# Tabletop excavator arm kit

**Who and why**
- Schools and science shops want a kit that lets children from age 8 feel how fluid power works.
- It is a small excavator arm with a bucket, worked by two pairs of water-filled syringes.

**What it must do**
- Two movements: raise and lower, reach out and draw in. Each hand syringe moves one joint only.
- Dig on the table up to 50 mm ahead of its own base, then tip into a cup 60 mm tall.
- Carry 15 g of beads at full reach with nobody holding the base.
- Stay where it is, loaded, when the thumb lets go.
- Full travel of a joint in one squeeze, at most 25 mm at the thumb. A child's thumb gives 10 N with ease and 20 N at most.
- Survive 20 N at the thumb, and a 1 N upward push on the bucket's edge with the base held.

**Limits**
- Base no larger than 150 × 120 mm.
- Complete kit, dry, under 120 g for cheap post.
- Indoor table use, with splashes of water.
- Syringes with standard slip nozzles (ISO 80369-7), no needles.
- No sharp points (EN 71-1).

**Build**
- A child puts it together with a small screwdriver, scissors and sandpaper. No glue.

**Volume, cost and maker**
- 20,000 kits a year.
- Aim: €4.50 ex works, €15 in the shop.
- We are a laser-cutting workshop for flat sheet kits. There is no money for moulds, and our one cutter can give each kit 10 minutes.

---

## What 15 g and a thumb ask for
The payload is small, but it hangs far out. At full reach, with the boom about level, it sits about 185 mm ahead of the boom's pivot and makes 0.147 N × 0.185 m = 0.027 N m. The arm's own weight adds about 0.04 N m. So lightness matters in the arm, while weight and length help in the base.

Three cases size the structure: 15 g at full reach on a free base, 20 N on a hand syringe against a blocked arm, and 1 N up on the teeth with the base held.

## Two syringe sizes
Equal syringes at both ends would be simplest. With the same 9 mm bore in the hand, though, the thumb would travel the cylinder's full 47 mm, and the brief allows 25. With 10 ml syringes at both ends, the travel is the same, and their 32 mm finger flanges would widen the whole arm.

I use a 10 ml syringe (bore 15) in the hand and a 3 ml syringe (bore 9) as the cylinder. The area ratio is (9/15)² = 0.36, so 47 mm at the cylinder takes 17 mm at the thumb. The price is force: 10 N gives 3.6 N at the cylinder, and 20 N gives 7.2 N at 1.1 bar. A soft PVC hose, 3 mm bore and 210 mm long, stretches over the nozzles of each pair.

## Two joints that don't disturb each other
A stick cylinder anchored low on the column would move the stick whenever the boom rises. I hang it on the boom's own shaft instead. Its triangle then turns with the boom, and its cradle needs no shaft of its own.

The boom is 117 mm between pivots, and its cylinder pushes 90 mm out. An eye at 60 mm would stand only 70 mm from the lower pivot with the boom down, and the closed cylinder needs 92. From −8° to 62° the boom uses 47 mm of stroke, the whole 3 ml. The stick's tail is 25 mm long, and 38 mm of stroke turns the stick through 98°.

The boom cylinder's lever falls from 52 mm low to 21 mm high, so 10 N of thumb gives 0.19 to 0.075 N m. With the boom about level, the loaded arm asks 0.067/0.050 = 1.3 N. I estimate piston friction at 2 N, which makes 3.3/0.36 = 9 N at the thumb. At the top, stretched and still loaded, the cylinder needs about 4.4 N and the thumb 12 N. The stick's lever stays between 16 and 25 mm.

No separate stops are needed. The boom sinks until its piston bottoms and rises until the two cradles meet. The stick stretches until the two plunger clamps meet, and folds until the teeth meet the lower cradle.

## Flat sheet, in nested layers
Moulded links are ruled out by the tooling money. Acrylic would suit the laser, but 104 cm³ at 1.19 g/cm³ is 124 g before any syringe. Basswood plywood at 0.55 g/cm³ makes it 57 g, and it serves the price. All 25 wooden pieces are cut from flat sheet: 2.5 mm for the arm, nested on one card, and 3 mm for the base.

The widths follow from the 10.4 mm barrel. The cradle is 15.6 wide and swings between uprights 16.6 apart. The boom bars are 22.2 apart and clear the 21.6 mm column by 0.3 on each side. The stick is 21.2 wide and fits between the same bars.

Stresses are low. If the boom's tip is blocked, 7.2 N at its eye gives 7.2 × 90 × 27/117 = 150 N mm, or 0.9 MPa in the two 14 mm bars.

## Holding a syringe without glue
A shaft across the syringe's own axis would have to sit behind nozzle and hose and lengthen the cylinder. So two L-shaped cradle plates put the pivot 13.5 mm to the side. Slots in their heads hold the barrel's flange and take thrust both ways. A cross piece centres the nozzle, and a cable tie closes the pair.

At the other end, two T-shaped plates take the thumb disc in cross slots. One screw draws them together, and shallow engraved beds pinch the plunger's 0.7 mm rib.

## Pins and screws a child can manage
Nuts would be one more small part to lose. Instead, each screwed tab has a 1.6 mm slit, and a 2.3 × 6 self-tapping screw cuts its thread into both walls. Twelve of the 14 screws are this one. The two plunger clamps take a 2.3 × 4.5, as 6 mm would push the point 1 mm out of the clamp's 5 mm of wood. The shorter one ends 0.5 mm inside, with 2 mm in the plate; its grip is to be tested.

Five 2 mm steel shafts run in 2.2 mm holes: three of 33 mm through the boom bars, and two of 27 mm at the lower cradle and the stick's tail. Push-on polyethylene collars keep them in. Five identical 40 mm shafts would be simpler, but would stand 3 to 6 mm out of the collars. These end 0.7 to 0.9 mm inside. Each collar then covers 2.6 to 2.8 mm of shaft, of which the chamfers leave 1.8 to 2 mm to grip, to be tested. In the worst case a shaft sees 7.2 × 24.7/4 = 44 N mm, or 57 MPa, which is easy for steel.

## A bucket that pulls off
The bucket's top panel is pushed into forks at the stick's tip, so no screws are needed there. The forks pinch to 2.25 mm near their tips and open to 2.7 behind, so the prongs can spring. Two notches in the panel centre it. I estimate 20 to 30 N to push it on.

## Keeping the front edge down
The base is 150 × 100 mm, with its front pads flush with the front edge. In the lightest sheet (0.45 g/cm³) the empty machine, stretched and just clear of the table, weighs 62 g, with its centre 30 mm behind that edge. The payload hangs 90 mm ahead of it, so the arm tips at 62 × 30/90 = 21 g. The 3 mm sheet earns about 3 g of that.

A 130 mm base would save sheet, but hold only about 15 g with the boom raised 20°. The other 20 mm lie behind the column, as in front they would leave only 49 mm of digging reach. Their 2.7 g, 140 mm behind the front edge, carry 2.7 × 140/90 = 4 g of the payload.

## Order of assembly and service
Screw the uprights to the base, then build both cylinders, the stick and the bucket on the table. Fill the hand syringes and hoses, and connect the closed cylinders.

One collar pressed on first, until the shaft's end lies just inside it, turns each shaft into a headed pin. The lower cylinder goes in first, then the upper cylinder with the far boom bar, then the stick. The near bar closes the boom, and the stick's tail pin follows. Each near collar is pressed on against a strip of card, which leaves the side play. The bucket and pads come last. To remove air later, pull off a hose and refill.

## Check against the brief
- **One syringe, one joint:** met by the shared shaft.
- **Digging 50 mm ahead:** met; the teeth touch the table up to 69 mm ahead.
- **60 mm cup:** met; with the boom at 45° and the bucket's floor level, its lowest point is 65 mm above the table, and stretching the stick then tips the beads out ahead of the base.
- **15 g of beads at full reach:** missed in part. By calculation the free base holds 21 g just clear of the table, and about 18 g with the boom raised 20°; tipping is to be tested. Loose beads won't stay in, though: at full stretch, just clear of the table, the bucket's floor falls about 20° towards the teeth, and more as the boom rises. They ride level once the stick is drawn in by that angle. The bucket must be reshaped to hold them there and still dig, and reach and pour worked out again; its lip merely turned up by those 20° would lie level there, with the teeth off the table. A full bucket, about 66 cm³, will tip it if it holds sand.
- **Staying put:** missed in part. Friction holds the empty arm, and the payload up to about 42° of boom by estimate. Above that the thumb stays on, as there is no valve, until a pinch clip closes the boom's hose. The clip is bought and comes loose in the kit, so it isn't drawn; it takes the other hand, and its hold is to be tested. This stays open: the boom's circuit needs a valve, or pistons that hold 2.4 N at the cylinder, unless the buyer agrees to the clip, which is still to be asked.
- **Thumb travel and force:** 17 mm, met. Force is about 12 N at worst, within 20 but above the easy 10; friction is to be tested.
- **20 N at the thumb, 1 N on the teeth:** the links and shafts are lightly stressed. 1 N on the middle of the teeth, at most 69 mm from the forks' roots, bends one prong of each fork by about 69/2 = 34.5 N mm, or 2.8 MPa at its 5.4 mm root; the pinch comes on top and has yet to be worked out. The fork prongs are the likeliest to split and must be tested.
- **Base size:** met, 150 × 100 mm.
- **Mass:** about 98 g, met by estimate, with 1 g allowed for the hose clip, if leaflet, packing and any waste sheet sent along keep within the 22 g left of 120; they must be weighed.
- **Splashes:** to be tested; the plywood is bare, and most slots leave only 0.2 mm for swelling.
- **Nozzles:** met with bought slip syringes.
- **Sharp points:** to be tested. Teeth are rounded to 0.5 mm, the shafts end inside their collars, and the clamp screws inside the wood. Both have less to grip for it, which is to be tested too.
- **Tools:** met; the pads bring their own adhesive. Whether a child of 8 can press on the collars, and the bucket with its 20 to 30 N, is to be tried.
- **Laser time:** about 7.5 minutes by estimate; to be tested.
- **Cost:** not costed. Plywood and stock syringes serve it; a second screw and shaft length and the hose clip don't. The whole kit must be priced against the €4.50 before release.

One more weakness: the pads reach only 43 mm to each side of the middle, so a sideways push of 0.6 N × 43/100 = 0.26 N at the boom's shaft, 100 mm up, tips the free machine. A base of the full 120 mm, with the pads 10 mm further out, would take at least 0.6 N × 53/100 = 0.32 N; whether the hoses' pull calls for it must be settled first.

The model doesn't have the reshaped bucket yet: the one drawn lets loose beads out at full stretch.

design.py (build123d, millimetres) builds the pieces and their assembly, and ends with product, the parts list, where each made piece names the folder of its shop programs. Its other words: bodies: what moves as one, the first standing still; joins: how the copies of a body hold; joints: a tree, each at 0 in the pose drawn; flexible: thin and springy; stops: copies that meet at the end of a range; loops: pins that close a linkage; couples: gears, screws, belts and cables; cables: drawn only; order: each copy with the way it comes from, and how far; show: about six seconds of the product at work; yearly: how many are made in a year; spec: the ratings, loads, sizes and flows of such a product; drives: what moves each axis; tools: tool points with their payload.

FILE: design.py
"""Tabletop excavator arm of laser-cut plywood, worked by two pairs of water-filled syringes."""

import math

from build123d import *


# Sheet, tabs and slots
PLY, PLY_STRAY = 2.5, 0.1  # sanded basswood model plywood; each batch is gauged
TAB_PLAY, TAB_R = 0.2, 0.6  # the rounded corners lead a tab into its slot
SLOT_W = PLY + TAB_PLAY
TAB_SHORT = 0.2  # a screwed tab ends below the face, so that the screw draws the shoulder tight
SLIT_W, SLIT_DEPTH = 1.6, 6.5  # the screw cuts its thread into the slit's two walls
WIDE_TAB, NARROW_TAB = 8, 6  # with and without a slit
PIVOT_D = 2.2
CLEARANCE_D, PILOT_D = 2.5, 1.8  # the clamp's screw passes the cap and bites in the plate

# Hardware
SHAFT_D, SHAFT_LEN, SHORT_SHAFT_LEN, SHAFT_CHAMFER = 2, 33, 27, 0.5  # both lengths end inside their collars
COLLAR_D, COLLAR_LEN, COLLAR_DRAFT, COLLAR_EDGE, COLLAR_GAP = 5.5, 3.5, 1, 0.4, 0.1
COLLAR_BORE, COLLAR_LEAD = 1.8, 0.3  # as sold, 0.2 tight on the shaft
SCREW_D, SCREW_LEN, SCREW_PITCH, SCREW_POINT = 2.3, 6, 0.8, 1
CLAMP_SCREW_LEN = 4.5  # its point stays inside the clamp's two plates
SCREW_RIM_D, SCREW_RIM_H, SCREW_HEAD_D, SCREW_HEAD_H, SCREW_CROWN = 5, 0.5, 3.8, 1.6, 0.8
RECESS_LEN, RECESS_W, RECESS_DEPTH = 2.1, 0.6, 1.1
TIE_W, TIE_T, TIE_HEAD, TIE_HEAD_H = 2.5, 0.9, 4.5, 3.4
PAD, PAD_T, PAD_R = 12, 2, 1  # keeps the screw heads under the base off the table
PAD_FROM_REAR, PAD_FROM_FRONT = 4, 0  # the front pair is flush with the edge that the arm would tip over
HOSE_D, HOSE_BORE, HOSE_LEN, HOSE_PUSHED_ON = 5, 3, 210, 6
WATER_D = 1.5

# Syringes; the nozzle is a Luer slip cone (ISO 80369-7: 6 % taper, 4.0 at the tip)
LUER_TIP, LUER_TAPER, LUER_LEN, LUER_BORE = 4, 0.06, 10, 2
NOSE_CONE, NOSE_WALL = 1.5, 1
FLANGE_T = THUMB_T = 1.6
PLUNGER_PLATE_T, RIB_PLAY = 1, 0.4
SHOULDER_R, THUMB_R = 1, 0.5
PISTON_LIP, PISTON_WAIST = 1.5, 0.4  # the lips are drawn as squeezed in the bore
BEAD, BEAD_FROM_MOUTH = 0.25, 3  # keeps the piston in
TICK_W, TICK_DEPTH, TICK_ARC, LONG_TICK_ARC = 0.3, 0.15, 60, 95
# flange: across its flats, and the two axes of its oval; neck: length and width of the ribs behind the thumb disc
CYLINDER = dict(ml=3, ticks=30, long_every=5, bore=9, outside=10.4, length=68, flange=(12, 14, 21),
                piston=6, lips=2, rod=80.5, rib=0.7, neck=(18, 6), thumb=12.5)
CONTROL = dict(ml=10, ticks=20, long_every=2, bore=15, outside=17, length=92, flange=(18, 21, 32),
               piston=8, lips=3, rod=104, rib=1, neck=(18, 10), thumb=17)

# Base and column
BASE_L, BASE_W, BASE_T, BASE_R = 150, 100, 3, 7
DECK = PAD_T + BASE_T
COLUMN_FROM_REAR = 43.5  # the base behind the column weighs against the payload
UPRIGHT_FOOT, UPRIGHT_TOP, UPRIGHT_LEAN, UPRIGHT_R = 23.5, 14, 1.5, 6
FOOT_SCREW_PITCH = 11.5
FOOT_TAB, FOOT_SLOT_W = 7, PLY  # a tab to each screw, a push fit across; the foot bears before, between and behind them
BOOM_PIVOT = (UPRIGHT_LEAN + UPRIGHT_TOP / 2, 95)  # from the foot's rear corner
LIFT_PIVOT = (15.5, 39.5)

# Boom
BOOM_LEN, BOOM_EYE_AT, BOOM_W, BOOM_END, BOOM_R = 117, 90, 14, 9, 6

# Stick
STICK_TAIL, STICK_END, STICK_TIP, STICK_W, STICK_R = 25, 8.5, 87.5, 13.5, 4.5
SPACERS_AT, SPACER_W = (17, 49), 10
FORK_DEPTH, FORK_LEAD, FORK_RAMP = 15, 1.5, 15  # the ramp in degrees
# The prongs are springs: they pinch the bucket's top panel near their tips, and clear it behind. The bucket goes on and
# comes off with 20 to 30 N; the thinnest sheet in the widest fork still holds 4 N, and bucket and payload weigh 0.3 N
FORK_GRIP_W, FORK_GRIP_END = PLY - 0.25, 5

# Bucket
BUCKET_W, BUCKET_RIM, BUCKET_R = 45, 3.5, 22
PANEL_ANGLES = (0, -40, -87, -129)  # top panel, two back panels and lip, against the stick
TOP_PANEL, BACK_PANEL, PANEL_GAP = 27, 21, 0.3
NOTCH_DEPTH, NOTCH_LEAD = 1.5, 0.4  # the forks' roots fill two notches of the top panel, and centre the bucket
LIP_LEN, LIP_TAB_AT, TEETH, TOOTH_H = 29, 15.5, 6, 6
POINT_R = 0.5  # blunts the teeth and the sides' peaks
BUCKET_PEAK, BUCKET_HEEL = 2, 3.5  # the side runs past the top panel, and is cut back under the lip

# Cradle and plunger clamp
CRADLE_W, CRADLE_OFFSET, CRADLE_FOOT, CRADLE_TOE, CRADLE_R = 10.5, 13.5, 9.5, 6.5, 3
CRADLE_HEAD_W, CRADLE_HEAD_LEN, CRADLE_HEAD_END = 15, 8.5, 3.5
NOZZLE_HOLE, NOSE_GAP = 5.2, 0.5  # the flange alone places the barrel lengthwise
BARREL_AT = PLY / 2 + NOSE_GAP
FLANGE_AT = BARREL_AT + CYLINDER["length"] - FLANGE_T / 2
TIE_AT = FLANGE_AT + CRADLE_HEAD_END - CRADLE_HEAD_LEN - TAB_PLAY - TIE_W / 2
CLAMP_DISC_AT, CLAMP_SCREW_AT = 9, 5  # behind the eye
CLAMP_HEAD_W, CLAMP_HEAD_LEN, CLAMP_NECK_W, CLAMP_END, CLAMP_R = 17, 8.5, 7.5, 4, 2
# The plunger's rib lies in a bed engraved in plate and cap: the screw draws them face to face, and pinches it by 0.1
RIB_BED_W, RIB_BED_DEPTH = CYLINDER["neck"][1] + 0.6, 0.3

# Layers: the inner face of each pair of plates, from the middle plane
CRADLE_PLAY = 0.5  # between the uprights, whose place the base fixes
SIDE_PLAY = 0.3  # where the collars set it
CRADLE_Y = (CYLINDER["outside"] + TAB_PLAY) / 2
UPRIGHT_Y = CRADLE_Y + PLY + CRADLE_PLAY
STICK_Y = CRADLE_Y + PLY + SIDE_PLAY
BOOM_Y = UPRIGHT_Y + PLY + SIDE_PLAY

BOOM_ANGLE, STICK_ANGLE = 33.5, -50.5  # above level
BOOM_LOW, BOOM_HIGH = -8, 62  # the piston bottoms; the lift cradle meets the crowd cradle's foot
STICK_FOLDED, STICK_STRETCHED = 49.5, 147.5  # inner angle to the boom: the teeth meet the lift cradle; the two plunger clamps meet
# The hand syringes of boom and stick on the table: place of the nose, and heading
CONTROL_PLACES = [((29, 106.5), 5), ((41, 68), 10)]
CONTROL_DRAWN = 29.5
# How each hose hangs between its two nozzles; its first point swings with the cylinder
HOSE_WAYS = [
    [(-47, 6, 27), (-65, 43, 14), (-62, 65, 5), (-53, 85, 3), (-40, 99, 4), (-22, 104, 6)],
    [(-51, 6, 79), (-52, 35, 35), (-47, 49, 18), (-38, 59, 9), (-24, 64, 7)],
]
THUMB_FORCE, THUMB_FORCE_MOST = 10, 20  # newtons on a hand syringe
PAYLOAD_KG = 0.015  # in basswood of 0.45 g/cm3 the base tips at 21 g at full reach, and at about 24 g with its filled hoses on


def polar(start, length, angle):
    return (start[0] + length * math.cos(math.radians(angle)), start[1] + length * math.sin(math.radians(angle)))


def cradle_angle(pivot, eye):
    """The syringe points at the eye, and lies beside the pivot."""
    return math.degrees(math.atan2(eye[1] - pivot[1], eye[0] - pivot[0]) - math.asin(CRADLE_OFFSET / math.dist(pivot, eye)))


def bucket_panels():
    """For each panel: where its inner face starts, its direction and its tab's place, from the middle of the top panel."""
    start, panels = (-TOP_PANEL / 2, -PLY / 2), []
    sizes = [(TOP_PANEL, TOP_PANEL / 2), *[(BACK_PANEL, BACK_PANEL / 2)] * 2, (LIP_LEN, LIP_TAB_AT)]
    for angle, (length, tab_at) in zip(PANEL_ANGLES, sizes):
        panels.append((start, angle, polar(polar(start, tab_at, angle), PLY / 2, angle + 90)))
        start = polar(start, length + PANEL_GAP, angle)
    return panels


def piston_area(size):
    return math.pi * size["bore"] ** 2 / 4


# The five shafts as (x, z): lift cradle, boom root, lift eye, stick, crowd eye
COLUMN_X = COLUMN_FROM_REAR - BASE_L / 2
P1 = (COLUMN_X + LIFT_PIVOT[0], DECK + LIFT_PIVOT[1])
P2 = (COLUMN_X + BOOM_PIVOT[0], DECK + BOOM_PIVOT[1])
P3 = polar(P2, BOOM_EYE_AT, BOOM_ANGLE)
P4 = polar(P2, BOOM_LEN, BOOM_ANGLE)
P5 = polar(P4, -STICK_TAIL, STICK_ANGLE)
LIFT_ANGLE, CROWD_ANGLE = cradle_angle(P1, P3), cradle_angle(P2, P5)
BUCKET_AT = STICK_TIP - FORK_DEPTH - NOTCH_DEPTH + TOP_PANEL / 2
PANELS = bucket_panels()
LIP_EDGE = polar(PANELS[-1][0], LIP_LEN, PANEL_ANGLES[-1])


def slit_tabs(half_width):
    """Both tabs of a panel that is screwed between two plates, and their slits."""
    with BuildSketch() as tabs:
        RectangleRounded(WIDE_TAB, 2 * (half_width + PLY - TAB_SHORT), TAB_R)
    with BuildSketch() as slits:
        with GridLocations(0, 2 * (half_width + PLY) - SLIT_DEPTH, 1, 2):
            Rectangle(SLIT_W, SLIT_DEPTH)
    return tabs.sketch, slits.sketch


def make_base():
    with BuildPart() as base:
        with BuildSketch():
            RectangleRounded(BASE_L, BASE_W, BASE_R)
            with Locations((COLUMN_X + UPRIGHT_FOOT / 2, 0)), GridLocations(FOOT_SCREW_PITCH, 2 * UPRIGHT_Y + PLY, 2, 2):
                Rectangle(FOOT_TAB + TAB_PLAY, FOOT_SLOT_W, mode=Mode.SUBTRACT)
        extrude(amount=BASE_T)
    return base.part


def make_upright():
    top = BOOM_PIVOT[1] + UPRIGHT_TOP / 2
    with BuildPart() as upright:
        with BuildSketch() as outline:
            Polygon((0, 0), (UPRIGHT_FOOT, 0), (UPRIGHT_LEAN + UPRIGHT_TOP, top), (UPRIGHT_LEAN, top), align=None)
            fillet(outline.vertices().group_by(Axis.Y)[-1], UPRIGHT_R)
            with Locations((UPRIGHT_FOOT / 2, 0)), GridLocations(FOOT_SCREW_PITCH, 0, 2, 1):
                RectangleRounded(FOOT_TAB, 2 * (BASE_T - TAB_SHORT), TAB_R)
            with Locations((UPRIGHT_FOOT / 2, SLIT_DEPTH / 2 - BASE_T)), GridLocations(FOOT_SCREW_PITCH, 0, 2, 1):
                Rectangle(SLIT_W, SLIT_DEPTH, mode=Mode.SUBTRACT)
            with Locations(LIFT_PIVOT, BOOM_PIVOT):
                Circle(PIVOT_D / 2, mode=Mode.SUBTRACT)
        extrude(amount=PLY)
    return upright.part


def make_boom_bar():
    with BuildPart() as bar:
        with BuildSketch():
            with Locations((BOOM_LEN / 2, 0)):
                RectangleRounded(BOOM_LEN + 2 * BOOM_END, BOOM_W, BOOM_R)
            with Locations((0, 0), (BOOM_EYE_AT, 0), (BOOM_LEN, 0)):
                Circle(PIVOT_D / 2, mode=Mode.SUBTRACT)
        extrude(amount=PLY)
    return bar.part


def make_stick_side():
    tail, slope = STICK_TAIL + STICK_END, math.tan(math.radians(FORK_RAMP))
    grip, root = FORK_GRIP_W / 2, SLOT_W / 2
    prong = [(0, grip + FORK_LEAD * slope), (-FORK_LEAD, grip), (-FORK_GRIP_END, grip),
             (-FORK_GRIP_END - (root - grip) / slope, root), (-FORK_DEPTH, root)]
    with BuildPart() as side:
        with BuildSketch():
            with Locations((-tail, 0)):
                RectangleRounded(tail + STICK_TIP, STICK_W, STICK_R, align=(Align.MIN, Align.CENTER))
            with Locations((STICK_TIP, 0)):
                Polygon(*prong, *[(x, -y) for x, y in prong[::-1]], align=None, mode=Mode.SUBTRACT)
            with Locations(*[(x, 0) for x in SPACERS_AT]):
                Rectangle(WIDE_TAB + TAB_PLAY, SLOT_W, mode=Mode.SUBTRACT)
            with Locations((-STICK_TAIL, 0), (0, 0)):
                Circle(PIVOT_D / 2, mode=Mode.SUBTRACT)
        extrude(amount=PLY)
    return side.part


def make_stick_spacer():
    tabs, slits = slit_tabs(STICK_Y)
    with BuildPart() as spacer:
        with BuildSketch():
            Rectangle(SPACER_W, 2 * STICK_Y)
            add(tabs)
            add(slits, mode=Mode.SUBTRACT)
        extrude(amount=PLY)
    return spacer.part


def make_bucket_side():
    rim, lip_angle = BUCKET_RIM + PLY / 2, PANEL_ANGLES[-1]
    bends = [polar(start, rim / math.cos(math.radians(before - angle) / 2), (before + angle) / 2 + 90)
             for before, (start, angle, _) in zip(PANEL_ANGLES, PANELS[1:])]
    peak = (-TOP_PANEL / 2 - BUCKET_PEAK, bends[0][1])
    heel = polar(polar(LIP_EDGE, -BUCKET_HEEL, lip_angle), rim, lip_angle + 90)
    with BuildPart() as side:
        with BuildSketch() as outline:
            Polygon(peak, LIP_EDGE, heel, *bends[::-1], align=None)
            fillet([outline.vertices().sort_by_distance((*bend, 0))[0] for bend in bends], BUCKET_R)
            fillet(outline.vertices().sort_by(Axis.X)[0], POINT_R)
            for (_, angle, tab), length in zip(PANELS, (WIDE_TAB, NARROW_TAB, NARROW_TAB, WIDE_TAB)):
                with Locations(tab):
                    Rectangle(length + TAB_PLAY, SLOT_W, rotation=angle, mode=Mode.SUBTRACT)
        extrude(amount=PLY)
    return side.part


def make_bucket_top():
    tabs, slits = slit_tabs(BUCKET_W / 2)
    with BuildPart() as panel:
        with BuildSketch() as outline:
            with Locations((TOP_PANEL / 2, 0)):
                Rectangle(TOP_PANEL, BUCKET_W)
                add(tabs)
                add(slits, mode=Mode.SUBTRACT)
            with GridLocations(0, 2 * STICK_Y + PLY, 1, 2):
                Rectangle(2 * NOTCH_DEPTH, SLOT_W, mode=Mode.SUBTRACT)
            chamfer(outline.vertices().group_by(Axis.X)[0].sort_by(Axis.Y)[1:-1], NOTCH_LEAD)
        extrude(amount=PLY)
    return panel.part


def make_bucket_back():
    with BuildPart() as panel:
        with BuildSketch():
            with Locations((BACK_PANEL / 2, 0)):
                Rectangle(BACK_PANEL, BUCKET_W)
                RectangleRounded(NARROW_TAB, BUCKET_W + 2 * PLY, TAB_R)
        extrude(amount=PLY)
    return panel.part


def make_bucket_lip():
    pitch = BUCKET_W / TEETH
    tabs, slits = slit_tabs(BUCKET_W / 2)
    with BuildPart() as lip:
        with BuildSketch() as outline:
            Rectangle(LIP_LEN, BUCKET_W, align=(Align.MIN, Align.CENTER))
            with Locations((LIP_LEN, 0)), GridLocations(0, pitch, 1, TEETH):
                Polygon((0, -pitch / 2), (TOOTH_H, 0), (0, pitch / 2), align=None)
            fillet(outline.vertices().group_by(Axis.X)[-1], POINT_R)
            with Locations((LIP_TAB_AT, 0)):
                add(tabs)
                add(slits, mode=Mode.SUBTRACT)
        extrude(amount=PLY)
    return lip.part


def make_cradle_plate():
    """L-shaped, with the pivot in its foot at the origin. The slot in its head takes the barrel's flange, and so the thrust."""
    end = FLANGE_AT + CRADLE_HEAD_END
    with BuildPart() as plate:
        with BuildSketch() as outline:
            with Locations((0, -CRADLE_TOE)):
                Rectangle(CRADLE_FOOT, CRADLE_TOE + CRADLE_OFFSET + CRADLE_W / 2, align=(Align.CENTER, Align.MIN))
            with Locations((end, CRADLE_OFFSET)):
                Rectangle(end, CRADLE_W, align=(Align.MAX, Align.CENTER))
                Rectangle(CRADLE_HEAD_LEN, CRADLE_HEAD_W, align=(Align.MAX, Align.CENTER))
            corner = outline.vertices().sort_by_distance((CRADLE_FOOT / 2, CRADLE_OFFSET - CRADLE_W / 2, 0))[0]
            fillet([corner, *outline.vertices().group_by(Axis.Y)[0]], CRADLE_R)
            with Locations((0, CRADLE_OFFSET)):
                Rectangle(SLOT_W, NARROW_TAB + TAB_PLAY, mode=Mode.SUBTRACT)
            with Locations((FLANGE_AT, CRADLE_OFFSET)):
                Rectangle(FLANGE_T + TAB_PLAY, CYLINDER["flange"][0] + TAB_PLAY, mode=Mode.SUBTRACT)
            Circle(PIVOT_D / 2, mode=Mode.SUBTRACT)
        extrude(amount=PLY)
    return plate.part


def make_cradle_cross_piece():
    with BuildPart() as piece:
        with BuildSketch():
            Rectangle(CRADLE_W, 2 * CRADLE_Y)
            RectangleRounded(NARROW_TAB, 2 * (CRADLE_Y + PLY), TAB_R)
            Circle(NOZZLE_HOLE / 2, mode=Mode.SUBTRACT)
        extrude(amount=PLY)
    return piece.part


def clamp_half(screw_hole):
    """Origin at the eye, inner face up. The plunger comes from -x: its thumb disc in the slot, one rib in the slit and one in the bed."""
    with BuildPart() as plate:
        with BuildSketch() as outline:
            with Locations((-CLAMP_DISC_AT, 0)):
                RectangleRounded(CLAMP_HEAD_LEN, CLAMP_HEAD_W, CLAMP_R)
                Rectangle(CLAMP_DISC_AT + CLAMP_END, CLAMP_NECK_W, align=(Align.MIN, Align.CENTER))
            fillet(outline.vertices().group_by(Axis.X)[-1], CLAMP_R)
            with Locations((-CLAMP_DISC_AT, 0)):
                Rectangle(THUMB_T + TAB_PLAY, CYLINDER["thumb"] + TAB_PLAY, mode=Mode.SUBTRACT)
                Rectangle(CLAMP_HEAD_LEN, SLIT_W, align=(Align.MAX, Align.CENTER), mode=Mode.SUBTRACT)
            with Locations((-CLAMP_SCREW_AT, 0)):
                Circle(screw_hole / 2, mode=Mode.SUBTRACT)
            Circle(PIVOT_D / 2, mode=Mode.SUBTRACT)
        extrude(amount=PLY)
        with BuildSketch(Plane.XY.offset(PLY)):
            with Locations((-CLAMP_DISC_AT, 0)):
                Rectangle(CLAMP_HEAD_LEN, RIB_BED_W, align=(Align.MAX, Align.CENTER))
        extrude(amount=-RIB_BED_DEPTH, mode=Mode.SUBTRACT)
    return plate.part


def make_clamp_plate():
    return clamp_half(PILOT_D)


def make_clamp_cap():
    return clamp_half(CLEARANCE_D)


def axle(length):
    with BuildPart() as shaft:
        Cylinder(SHAFT_D / 2, length)
        chamfer(shaft.edges().filter_by(GeomType.CIRCLE), SHAFT_CHAMFER)
    return shaft.part


def make_shaft():
    return axle(SHAFT_LEN)


def make_short_shaft():
    return axle(SHORT_SHAFT_LEN)


def make_collar():
    with BuildPart() as collar:
        with BuildSketch():
            Circle(COLLAR_D / 2)
        extrude(amount=COLLAR_LEN, taper=COLLAR_DRAFT)
        fillet(collar.edges().sort_by(Axis.Z)[-1], COLLAR_EDGE)
        Hole(COLLAR_BORE / 2)
        chamfer(collar.edges().filter_by(GeomType.CIRCLE).sort_by(SortBy.RADIUS)[:2], COLLAR_LEAD)
    return collar.part


def make_foot_pad():
    with BuildPart() as pad:
        with BuildSketch():
            RectangleRounded(PAD, PAD, PAD_R)
        extrude(amount=PAD_T)
    return pad.part


def self_tapper(length):
    """Self-tapping screw with a washer head and a cross recess."""
    with BuildPart() as screw:
        with BuildSketch(Plane.XZ):
            Polygon((0, -length), (SCREW_D / 4, -length), (SCREW_D / 2, SCREW_POINT - length), (SCREW_D / 2, 0), (0, 0), align=None)
            Rectangle(SCREW_RIM_D / 2, SCREW_RIM_H, align=Align.MIN)
            Rectangle(SCREW_HEAD_D / 2, SCREW_HEAD_H, align=Align.MIN)
        revolve(axis=Axis.Z)
        fillet(screw.edges().sort_by(Axis.Z)[-1], SCREW_CROWN)
        with BuildSketch(Plane.XY.offset(SCREW_HEAD_H)):
            Rectangle(RECESS_LEN, RECESS_W)
            Rectangle(RECESS_W, RECESS_LEN)
        extrude(amount=-RECESS_DEPTH, mode=Mode.SUBTRACT)
    return screw.part


def make_screw():
    return self_tapper(SCREW_LEN)


def make_clamp_screw():
    return self_tapper(CLAMP_SCREW_LEN)


def make_cable_tie():
    """Pulled tight round the cradle, with its tail cut off; z runs along the syringe."""
    across = 2 * (CRADLE_Y + PLY)
    with BuildPart() as tie:
        with BuildSketch():
            RectangleRounded(across + 2 * TIE_T, CRADLE_W + 2 * TIE_T, TIE_T)
            Rectangle(across, CRADLE_W, mode=Mode.SUBTRACT)
        extrude(amount=TIE_W / 2, both=True)
        with BuildSketch(Plane.YZ.offset(-across / 2)):
            with Locations((CRADLE_W / 2, (TIE_W - TIE_HEAD) / 2)):
                RectangleRounded(TIE_HEAD, TIE_HEAD, TIE_T)
        extrude(amount=-TIE_HEAD_H)
    return tie.part


def barrel(size):
    """Origin at the nozzle's root; z runs to the mouth, the flange's wings lie along x, and the scale faces +y."""
    r, outer, length = size["bore"] / 2, size["outside"] / 2, size["length"]
    root, bead = (LUER_TIP + LUER_TAPER * LUER_LEN) / 2, length - BEAD_FROM_MOUTH
    flats, oval, wings = size["flange"]
    tick_pitch = 1000 * size["ml"] / piston_area(size) / size["ticks"]
    with BuildPart() as body:
        with BuildSketch(Plane.XZ) as wall:
            Polygon((0, -LUER_LEN), (LUER_TIP / 2, -LUER_LEN), (root, 0), (root + NOSE_WALL, 0), (outer, NOSE_CONE),
                    (outer, length), (0, length), align=None)
            fillet(wall.vertices().sort_by_distance((outer, NOSE_CONE, 0))[0], SHOULDER_R)
        revolve(axis=Axis.Z)
        with BuildSketch(Plane.XY.offset(length)):
            Ellipse(wings / 2, oval / 2)
            Rectangle(wings, flats, mode=Mode.INTERSECT)
        extrude(amount=-FLANGE_T)
        with BuildSketch(Plane.XZ):
            Polygon((0, -LUER_LEN), (LUER_BORE / 2, -LUER_LEN), (LUER_BORE / 2, NOSE_WALL), (r, NOSE_WALL + NOSE_CONE),
                    (r, bead - 2 * BEAD), (r - BEAD, bead), (r, bead + 2 * BEAD), (r, length), (0, length), align=None)
        revolve(axis=Axis.Z, mode=Mode.SUBTRACT)
        for arc, every in ((TICK_ARC, 1), (LONG_TICK_ARC, size["long_every"])):
            with BuildSketch(Plane.YZ.rotated((0, 0, TICK_ARC / 2 - arc))):
                with Locations(*[(outer, NOSE_WALL + NOSE_CONE + k * tick_pitch) for k in range(0, size["ticks"] + 1, every)]):
                    Rectangle(2 * TICK_DEPTH, TICK_W)
            revolve(axis=Axis.Z, revolution_arc=arc, mode=Mode.SUBTRACT)
    return body.part


def piston(size):
    """Rubber, with its sealing lips and a socket for the plunger; origin at its tip."""
    r, back, grooves = size["bore"] / 2, NOSE_CONE + size["piston"], size["lips"] - 1
    lip_pitch = (size["piston"] - PISTON_LIP) / grooves
    with BuildPart() as body:
        with BuildSketch(Plane.XZ):
            Polygon((0, 0), (LUER_BORE / 2, 0), (r, NOSE_CONE), (r, back), (0, back), align=None)
            with Locations((r, NOSE_CONE + size["piston"] / 2)), GridLocations(0, lip_pitch, 1, grooves):
                Rectangle(2 * PISTON_WAIST, lip_pitch - PISTON_LIP, mode=Mode.SUBTRACT)
            with Locations((0, back)):
                Rectangle(r / 2, size["piston"] / 2, align=(Align.MIN, Align.MAX), mode=Mode.SUBTRACT)
        revolve(axis=Axis.Z)
    return body.part


def plunger(size):
    """Spigot, back plate, two crossed ribs and the thumb disc; origin at the piston's tip."""
    r, back, end = size["bore"] / 2 - RIB_PLAY, NOSE_CONE + size["piston"], size["rod"]
    neck_len, neck_w = size["neck"]
    rib = [(r, back), (r, end - neck_len), (neck_w / 2, end - neck_len / 2), (neck_w / 2, end - THUMB_T)]
    with BuildPart() as body:
        with Locations((0, 0, back)):
            Cylinder(size["bore"] / 4, size["piston"] / 2, align=(Align.CENTER, Align.CENTER, Align.MAX))
            Cylinder(r, PLUNGER_PLATE_T, align=(Align.CENTER, Align.CENTER, Align.MIN))
        for plane in (Plane.XZ, Plane.YZ):
            with BuildSketch(plane):
                Polygon(*rib, *[(-x, z) for x, z in rib[::-1]], align=None)
            extrude(amount=size["rib"] / 2, both=True)
        with Locations((0, 0, end)):
            Cylinder(size["thumb"] / 2, THUMB_T, align=(Align.CENTER, Align.CENTER, Align.MAX))
        fillet(body.edges().sort_by(Axis.Z)[-1], THUMB_R)
    return body.part


def make_cylinder_barrel():
    return barrel(CYLINDER)


def make_cylinder_piston():
    return piston(CYLINDER)


def make_cylinder_plunger():
    return plunger(CYLINDER)


def make_control_barrel():
    return barrel(CONTROL)


def make_control_piston():
    return piston(CONTROL)


def make_control_plunger():
    return plunger(CONTROL)


def link(point, angle=0):
    """A frame in the arm's middle plane: x along the link, y up from it, z toward the near side."""
    return Pos(point[0], 0, point[1]) * Rot(0, -angle, 0) * Rot(90, 0, 0)


def pair(frame, inner):
    """The near and the far plate of a link."""
    return [frame * Pos(0, 0, inner), frame * Pos(0, 0, -inner - PLY)]


def outward(frame, face):
    """On the near and the far outer face, pointing away from the middle."""
    return [frame * Pos(0, 0, face), frame * Rot(180, 0, 0) * Pos(0, 0, face)]


def on_table(nose, angle):
    """A hand syringe lies on its shoulder and on the flat of its flange."""
    lean = math.degrees(math.atan2((CONTROL["flange"][0] - CONTROL["outside"]) / 2, CONTROL["length"] - FLANGE_T))
    return Pos(*nose, CONTROL["outside"] / 2) * Rot(0, 0, angle) * link((0, 0), lean) * ALONG


ACROSS = Rot(-90, 0, 0)  # a panel that spans from side to side
ALONG = Rot(0, 90, 0)  # a syringe along its link
BOOM, STICK = link(P2, BOOM_ANGLE), link(P4, STICK_ANGLE)
BUCKET = STICK * Pos(BUCKET_AT, 0)
CRADLES = [link(P1, LIFT_ANGLE), link(P2, CROWD_ANGLE)]
EYES = [link(P3, LIFT_ANGLE), link(P5, CROWD_ANGLE)]
BARRELS = [cradle * Pos(BARREL_AT, CRADLE_OFFSET) * ALONG for cradle in CRADLES]
RODS = [eye * Pos(THUMB_T / 2 - CLAMP_DISC_AT - CYLINDER["rod"], 0) * ALONG for eye in EYES]
CONTROLS = [on_table(nose, angle) for nose, angle in CONTROL_PLACES]
THUMBS = [place * Pos(0, 0, NOSE_WALL + CONTROL_DRAWN) for place in CONTROLS]
SHAFTS = [(P1, UPRIGHT_Y), (P2, BOOM_Y), (P3, BOOM_Y), (P4, BOOM_Y), (P5, STICK_Y)]  # each with its outermost plates

if __name__ == "__main__":
    upright, boom_bar, stick_side, spacer = make_upright(), make_boom_bar(), make_stick_side(), make_stick_spacer()
    bucket_side, bucket_back = make_bucket_side(), make_bucket_back()
    cradle_plate, cross_piece, tie = make_cradle_plate(), make_cradle_cross_piece(), make_cable_tie()
    clamp_plate, clamp_cap = make_clamp_plate(), make_clamp_cap()
    shaft, collar, screw, pad = make_shaft(), make_collar(), make_screw(), make_foot_pad()
    short_shaft, clamp_screw = make_short_shaft(), make_clamp_screw()
    cylinder_barrel, cylinder_piston, cylinder_plunger = make_cylinder_barrel(), make_cylinder_piston(), make_cylinder_plunger()
    control_barrel, control_piston, control_plunger = make_control_barrel(), make_control_piston(), make_control_plunger()
    panel_places = [BUCKET * Pos(*start) * Rot(0, 0, angle) * ACROSS for start, angle, _ in PANELS]
    pad_places = GridLocations(BASE_L - PAD - PAD_FROM_REAR - PAD_FROM_FRONT, BASE_W - PAD - 2 * BASE_R, 2, 2)
    foot_screws = GridLocations(FOOT_SCREW_PITCH, 2 * UPRIGHT_Y + PLY, 2, 2)
    assembly = Compound(children=[
        Pos(0, 0, PAD_T) * make_base(),  # Base-1
        *[Pos((PAD_FROM_REAR - PAD_FROM_FRONT) / 2, 0) * place * pad for place in pad_places],  # Foot pad
        *[place * upright for place in pair(link((COLUMN_X, DECK)), UPRIGHT_Y)],  # Upright
        *[place * boom_bar for place in pair(BOOM, BOOM_Y)],  # Boom bar
        *[place * stick_side for place in pair(STICK, STICK_Y)],  # Stick side
        *[STICK * Pos(x, -PLY / 2) * ACROSS * spacer for x in SPACERS_AT],  # Stick spacer
        *[place * bucket_side for place in pair(BUCKET, BUCKET_W / 2)],  # Bucket side
        panel_places[0] * make_bucket_top(),  # Bucket top-1
        *[place * bucket_back for place in panel_places[1:3]],  # Bucket back
        panel_places[3] * make_bucket_lip(),  # Bucket lip-1
        *[place * cradle_plate for cradle in CRADLES for place in pair(cradle, CRADLE_Y)],  # Cradle plate
        *[place * Pos(0, 0, -NOSE_GAP - PLY) * Rot(0, 0, 90) * cross_piece for place in BARRELS],  # Cradle cross piece
        *[cradle * Pos(TIE_AT, CRADLE_OFFSET) * ALONG * Rot(0, 0, turn) * tie for cradle, turn in zip(CRADLES, (180, 0))],  # Cable tie
        *[place * cylinder_barrel for place in BARRELS],  # Cylinder barrel
        *[place * cylinder_piston for place in RODS],  # Cylinder piston
        *[place * cylinder_plunger for place in RODS],  # Cylinder plunger
        *[eye * Pos(0, 0, -PLY) * clamp_plate for eye in EYES],  # Clamp plate
        *[eye * Pos(0, 0, PLY) * Rot(180, 0, 0) * clamp_cap for eye in EYES],  # Clamp cap
        *[place * control_barrel for place in CONTROLS],  # Control barrel
        *[place * control_piston for place in THUMBS],  # Control piston
        *[place * control_plunger for place in THUMBS],  # Control plunger
        *[link(point) * shaft for point, _ in SHAFTS[1:4]],  # Shaft
        *[link(point) * short_shaft for point, _ in SHAFTS[::4]],  # Short shaft
        *[place * collar for point, inner in SHAFTS for place in outward(link(point), inner + PLY + COLLAR_GAP)],  # Collar
        *[Pos(COLUMN_X + UPRIGHT_FOOT / 2, 0, PAD_T) * place * Rot(180, 0, 0) * screw for place in foot_screws],  # Screw
        *[eye * Pos(-CLAMP_SCREW_AT, 0, PLY) * clamp_screw for eye in EYES],  # Clamp screw
        *[place * screw for x in SPACERS_AT for place in outward(STICK * Pos(x, 0), STICK_Y + PLY)],  # Screw
        *[place * screw for _, _, tab in PANELS[::3] for place in outward(BUCKET * Pos(*tab), BUCKET_W / 2 + PLY)],  # Screw
    ])


def copies(piece, *numbers):
    return [f"{piece}-{n}" for n in numbers]


def xyz(point):
    return [point[0], 0, point[1]]


def heading(angle):
    return xyz(polar((0, 0), 1, angle))


def axis_of(place, sign=1):
    return list(sign * place.z_axis.direction)


def on_axis(place, z):
    return list((place * Pos(0, 0, z)).position)


def torque(thumb_force, axis, pivot, eye):
    lever = abs((eye[0] - pivot[0]) * (axis[1] - pivot[1]) - (eye[1] - pivot[1]) * (axis[0] - pivot[0])) / math.dist(pivot, eye)
    return round(thumb_force * AREA_RATIO * lever / 1000, 2)


def hose_run(k, cylinder):
    """From over the cylinder's nozzle to over the hand syringe's."""
    stations = (HOSE_PUSHED_ON - LUER_LEN, -LUER_LEN - HOSE_D)
    swinging, *hanging = HOSE_WAYS[k]
    return [*[[cylinder, on_axis(BARRELS[k], z), axis_of(BARRELS[k], -1)] for z in stations],
            [cylinder, list(swinging)],
            *[["frame", list(point)] for point in hanging],
            *[["frame", on_axis(CONTROLS[k], z), axis_of(CONTROLS[k])] for z in stations[::-1]]]


def circuit(k, cylinder, rod, control):
    """A hose, and in it the column of water that pushes and pulls from piston to piston."""
    run = hose_run(k, cylinder)
    water = [[rod, on_axis(RODS[k], 0), axis_of(RODS[k], -1)], *run, [control, on_axis(THUMBS[k], 0), axis_of(THUMBS[k])]]
    return [{"name": f"soft PVC hose {HOSE_BORE} x {HOSE_D}, {HOSE_LEN} long", "d": HOSE_D, "finish": "clear", "through": run},
            {"name": "water", "d": WATER_D, "finish": "clear", "through": water}]


def cylinder_steps(n):
    return [
        {"put": [f"Cylinder barrel-{n}", f"Cylinder piston-{n}", f"Cylinder plunger-{n}"]},
        {"put": [f"Cradle cross piece-{n}"], "from": axis_of(BARRELS[n - 1], -1), "travel": 15},
        {"put": [f"Cradle plate-{2 * n - 1}"], "from": NEAR, "travel": 15},
        {"put": [f"Cradle plate-{2 * n}"], "from": FAR, "travel": 15},
        {"put": [f"Cable tie-{n}"], "in_place": "tied"},
        {"put": [f"Clamp plate-{n}"], "from": FAR, "travel": 15},
        {"put": [f"Clamp cap-{n}"], "from": NEAR, "travel": 15},
        {"put": [f"Clamp screw-{n}"], "from": NEAR, "travel": 15},
    ]


def pin_steps(n, *plates):
    """The far collar is pressed on at the bench and makes the shaft a headed pin, which goes in as far as that head."""
    return [
        {"group": f"pin {n}", "steps": [
            {"put": [PINS[n - 1]]},
            {"put": [f"Collar-{2 * n}"], "from": FAR, "travel": 15},
            *[{"put": [plate], "from": NEAR, "travel": 40} for plate in plates],
        ]},
        {"put": [f"@pin {n}"], "from": FAR, "travel": 50},
    ]


def collar_steps(*pins):
    """One hand backs the pin. The other presses the near collar on against a strip of card, which is drawn out and leaves the side play."""
    return [{"put": [f"Collar-{2 * n - 1}"], "from": NEAR, "travel": 15} for n in pins]


NEAR, FAR, UP, DOWN = [0, -1, 0], [0, 1, 0], [0, 0, 1], [0, 0, -1]
PINS = ["Short shaft-1", *copies("Shaft", 1, 2, 3), "Short shaft-2"]  # in the order of SHAFTS
INNER_ANGLE = 180 - BOOM_ANGLE + STICK_ANGLE
BOOM_RANGE = [BOOM_LOW - BOOM_ANGLE, BOOM_HIGH - BOOM_ANGLE]
STICK_RANGE = [STICK_FOLDED - INNER_ANGLE, STICK_STRETCHED - INNER_ANGLE]
AREA_RATIO = piston_area(CYLINDER) / piston_area(CONTROL)
BAR_MOST = round(10 * THUMB_FORCE_MOST / piston_area(CONTROL), 1)
AXES = [("boom", 1, (P2, P1, P3), 30), ("stick", 2, (P4, P2, P5), 45)]  # cylinder, its triangle, degrees a second
WOODEN = ["Base", "Upright", "Boom bar", "Stick side", "Stick spacer", "Bucket side", "Bucket top", "Bucket back", "Bucket lip",
          "Cradle plate", "Cradle cross piece", "Clamp plate", "Clamp cap"]
SMALL_SYRINGE, LARGE_SYRINGE = "syringe 3 ml, Luer slip (hydraulic cylinder)", "syringe 10 ml, Luer slip"

product = {
    "name": "Syringe",
    "yearly": 20000,
    "pieces": {
        **{name: {"folder": name.lower().replace(" ", "_"), "material": "plywood", "finish": "plywood"} for name in WOODEN},
        "Shaft": {"bought": "model axle 2 x 33, plated steel, chamfered", "material": "steel", "finish": "nickel", "grams": 0.8},
        "Short shaft": {"bought": "model axle 2 x 27, plated steel, chamfered", "material": "steel", "finish": "nickel", "grams": 0.7},
        "Collar": {"bought": "push-on sleeve for 2 mm model axles", "material": "LDPE", "finish": "#ff8c0a plastic", "grams": 0.07},
        "Foot pad": {"bought": "self-adhesive EVA pad 12 x 12 x 2", "material": "foam", "finish": "black foam", "grams": 0.03},
        "Screw": {"bought": "self-tapping washer-head screw PWA 2.3 x 6, cross recess", "material": "steel", "finish": "nickel", "grams": 0.3,
                  "threads": [{"male": True, "d": SCREW_D, "pitch": -SCREW_PITCH, "from": [0, 0, 0], "to": [0, 0, -SCREW_LEN]}]},
        "Clamp screw": {"bought": "self-tapping washer-head screw PWA 2.3 x 4.5, cross recess", "material": "steel", "finish": "nickel", "grams": 0.25,
                        "threads": [{"male": True, "d": SCREW_D, "pitch": -SCREW_PITCH, "from": [0, 0, 0], "to": [0, 0, -CLAMP_SCREW_LEN]}]},
        "Cable tie": {"bought": "cable tie 2.5 x 100", "material": "PA6", "finish": "#f4efe6 plastic", "grams": 0.2, "flexible": True},
        "Cylinder barrel": {"bought": SMALL_SYRINGE, "material": "PP", "finish": "clear", "grams": 1.7},
        "Cylinder piston": {"bought": SMALL_SYRINGE, "material": "rubber", "finish": "black rubber", "grams": 0.4},
        "Cylinder plunger": {"bought": SMALL_SYRINGE, "material": "PP", "finish": "clear", "grams": 1.1},
        "Control barrel": {"bought": LARGE_SYRINGE, "material": "PP", "finish": "clear", "grams": 4.7},
        "Control piston": {"bought": LARGE_SYRINGE, "material": "rubber", "finish": "black rubber", "grams": 1.3},
        "Control plunger": {"bought": LARGE_SYRINGE, "material": "PP", "finish": "clear", "grams": 2.6},
    },
    # Each rod's eye floats along its shaft, so that the plunger finds the barrel's line and takes no side load from the boom
    "bodies": {
        "frame": ["Base-1"],  # it takes the hand syringes' barrels too, which lie loose or are held in the hand
        "boom": [*copies("Boom bar", 1, 2), *copies("Shaft", 1, 2, 3), *copies("Collar", *range(3, 9))],
        "stick": [*copies("Stick side", 1, 2), *copies("Stick spacer", 1, 2), *copies("Bucket side", 1, 2), *copies("Bucket back", 1, 2),
                  "Bucket top-1", "Bucket lip-1", "Short shaft-2", *copies("Collar", 9, 10), *copies("Screw", *range(5, 13))],
        "lift cylinder": ["Cylinder barrel-1", *copies("Cradle plate", 1, 2), "Cradle cross piece-1", "Cable tie-1"],
        "lift rod": ["Cylinder plunger-1", "Cylinder piston-1", "Clamp plate-1", "Clamp cap-1", "Clamp screw-1"],
        "crowd cylinder": ["Cylinder barrel-2", *copies("Cradle plate", 3, 4), "Cradle cross piece-2", "Cable tie-2"],
        "crowd rod": ["Cylinder plunger-2", "Cylinder piston-2", "Clamp plate-2", "Clamp cap-2", "Clamp screw-2"],
        "boom control": ["Control plunger-1", "Control piston-1"],
        "stick control": ["Control plunger-2", "Control piston-2"],
    },
    "joins": [
        *[[f"Collar-{n}", PINS[(n - 1) // 2], "press"] for n in range(1, 11)],
        *[[f"Foot pad-{n}", "Base-1", "glue"] for n in range(1, 5)],  # the pad's own adhesive
        *[[f"Cable tie-{(n + 1) // 2}", f"Cradle plate-{n}", "tie"] for n in range(1, 5)],
        *[["Bucket top-1", side, "press"] for side in copies("Stick side", 1, 2)],
    ],
    "joints": [
        {"name": "boom", "type": "hinge", "on": "frame", "moves": "boom", "at": xyz(P2), "axis": NEAR, "range": BOOM_RANGE},
        {"name": "stick", "type": "hinge", "on": "boom", "moves": "stick", "at": xyz(P4), "axis": NEAR, "range": STICK_RANGE},
        {"name": "lift swivel", "type": "hinge", "on": "frame", "moves": "lift cylinder", "at": xyz(P1), "axis": NEAR},
        {"name": "lift stroke", "type": "slide", "on": "lift cylinder", "moves": "lift rod", "at": xyz(P3), "axis": heading(LIFT_ANGLE)},
        {"name": "crowd swivel", "type": "hinge", "on": "boom", "moves": "crowd cylinder", "at": xyz(P2), "axis": NEAR},
        {"name": "crowd stroke", "type": "slide", "on": "crowd cylinder", "moves": "crowd rod", "at": xyz(P5), "axis": heading(CROWD_ANGLE)},
        {"name": "boom control", "type": "slide", "on": "frame", "moves": "boom control", "at": on_axis(THUMBS[0], 0), "axis": axis_of(CONTROLS[0], -1)},
        {"name": "stick control", "type": "slide", "on": "frame", "moves": "stick control", "at": on_axis(THUMBS[1], 0), "axis": axis_of(CONTROLS[1], -1)},
    ],
    # The linkage ends each outward stroke by 48 mm, before the piston comes to the barrel's bead at 56
    "stops": [
        {"joint": "boom", "at": BOOM_RANGE[0], "between": ["Cylinder piston-1", "Cylinder barrel-1"]},
        {"joint": "boom", "at": BOOM_RANGE[1], "between": ["Cradle plate-1", "Cradle plate-3"]},
        {"joint": "stick", "at": STICK_RANGE[0], "between": ["Bucket lip-1", "Cradle plate-1"]},
        {"joint": "stick", "at": STICK_RANGE[1], "between": ["Clamp plate-2", "Clamp plate-1"]},
    ],
    "loops": [{"between": ["lift rod", "boom"], "at": xyz(P3), "axis": NEAR}, {"between": ["crowd rod", "stick"], "at": xyz(P5), "axis": NEAR}],
    "couples": [
        {"follows": "boom control", "drive": "lift stroke", "ratio": AREA_RATIO, "cable": True},
        {"follows": "stick control", "drive": "crowd stroke", "ratio": AREA_RATIO, "cable": True},
    ],
    "drives": [{"joint": joint, "by": [f"Cylinder barrel-{n}", f"Cylinder plunger-{n}"], "speed": speed,
                "rated": torque(THUMB_FORCE, *triangle), "peak": torque(THUMB_FORCE_MOST, *triangle)} for joint, n, triangle, speed in AXES],
    "tools": [{"on": "Bucket lip-1", "at": list((BUCKET * Pos(*LIP_EDGE)).position), "payload_kg": PAYLOAD_KG}],
    # There are no electrics. The supply is a thumb: 10 N on a 10 ml syringe give 0.57 bar, and 3.6 N at its 3 ml cylinder.
    # Boom: Control barrel-1, first hose, Cylinder barrel-1. Stick: Control barrel-2, second hose, Cylinder barrel-2.
    # Each circuit is closed, holds about 8 ml and has no valve. The friction of its two pistons, some 2 N at the cylinder, holds the
    # empty basswood arm, which asks 1.3 N at most, and the payload up to 42 degrees of boom. Above that the stretched, loaded arm
    # asks up to 2.4 N, and the thumb that lifted it stays on the plunger with the missing 1.2 N, until the other hand has closed the
    # boom's hose with the pinch clip that comes loose in the kit.
    "cables": [*circuit(0, "lift cylinder", "lift rod", "boom control"), *circuit(1, "crowd cylinder", "crowd rod", "stick control")],
    "order": [
        {"put": ["Base-1"]},
        {"put": copies("Upright", 1, 2), "from": UP, "travel": 15},
        {"put": copies("Screw", 1, 2, 3, 4), "from": DOWN, "travel": 15},
        {"group": "lift cylinder", "steps": cylinder_steps(1)},
        {"group": "crowd cylinder", "steps": cylinder_steps(2)},
        {"group": "stick", "steps": [
            {"put": ["Stick side-2"]},
            {"put": copies("Stick spacer", 1, 2), "from": NEAR, "travel": 15},
            {"put": copies("Screw", 6, 8), "from": FAR, "travel": 15},
            {"put": ["Stick side-1"], "from": NEAR, "travel": 15},
            {"put": copies("Screw", 5, 7), "from": NEAR, "travel": 15},
        ]},
        {"group": "bucket", "steps": [
            {"put": ["Bucket side-2"]},
            *[{"put": [panel], "from": NEAR, "travel": 55} for panel in ("Bucket top-1", "Bucket back-1", "Bucket back-2", "Bucket lip-1")],
            {"put": copies("Screw", 10, 12), "from": FAR, "travel": 15},
            {"put": ["Bucket side-1"], "from": NEAR, "travel": 15},
            {"put": copies("Screw", 9, 11), "from": NEAR, "travel": 15},
        ]},
        # Here each hand syringe and its hose are filled with water, and the hose is pushed onto its closed cylinder
        *[{"put": [f"Control barrel-{n}", f"Control piston-{n}", f"Control plunger-{n}"], "from": UP, "travel": 25} for n in (1, 2)],
        # One hand holds the link and the other its pin. The far boom bar rides in on pin 2, and the near one is hung on three pins
        {"put": ["@lift cylinder"], "from": heading(LIFT_ANGLE), "travel": 60},
        *pin_steps(1),
        *collar_steps(1),
        {"put": ["@crowd cylinder"], "from": heading(CROWD_ANGLE + 90), "travel": 40},
        *pin_steps(2, "Boom bar-2"),
        *pin_steps(3),
        {"put": ["@stick"], "from": heading(BOOM_ANGLE), "travel": 40},
        *pin_steps(4),
        {"put": ["Boom bar-1"], "from": NEAR, "travel": 20},
        *collar_steps(2, 4, 3),
        *pin_steps(5),
        *collar_steps(5),
        {"put": ["@bucket"], "from": heading(STICK_ANGLE), "travel": 30},
        {"put": copies("Foot pad", 1, 2, 3, 4), "from": DOWN, "travel": 10},
    ],
    "show": [
        {"move": {"stick": 46}, "seconds": 1.1},
        {"move": {"boom": -20}, "seconds": 0.9},
        {"move": {"stick": -2}, "seconds": 1.2},
        {"move": {"boom": 25, "stick": -28}, "seconds": 1.5},
        {"move": {"stick": 44}, "seconds": 1.6},
        {"move": {"boom": 0, "stick": 0}, "seconds": 1},
    ],
    "spec": {
        "grams": 98,
        "loads": [
            *[{"joint": joint, "newton_metres": torque(THUMB_FORCE_MOST, *triangle)} for joint, _, triangle, _ in AXES],
            {"on": "Bucket lip-1", "newtons": 1, "way": UP},  # a push on the teeth, with the base held down
        ],
        "flows": [{"of": "water", "bar": BAR_MOST, "in": on_axis(CONTROLS[k], NOSE_WALL + NOSE_CONE),
                   "out": on_axis(BARRELS[k], NOSE_WALL + NOSE_CONE), "bore": WATER_D} for k in (0, 1)],
    },
}
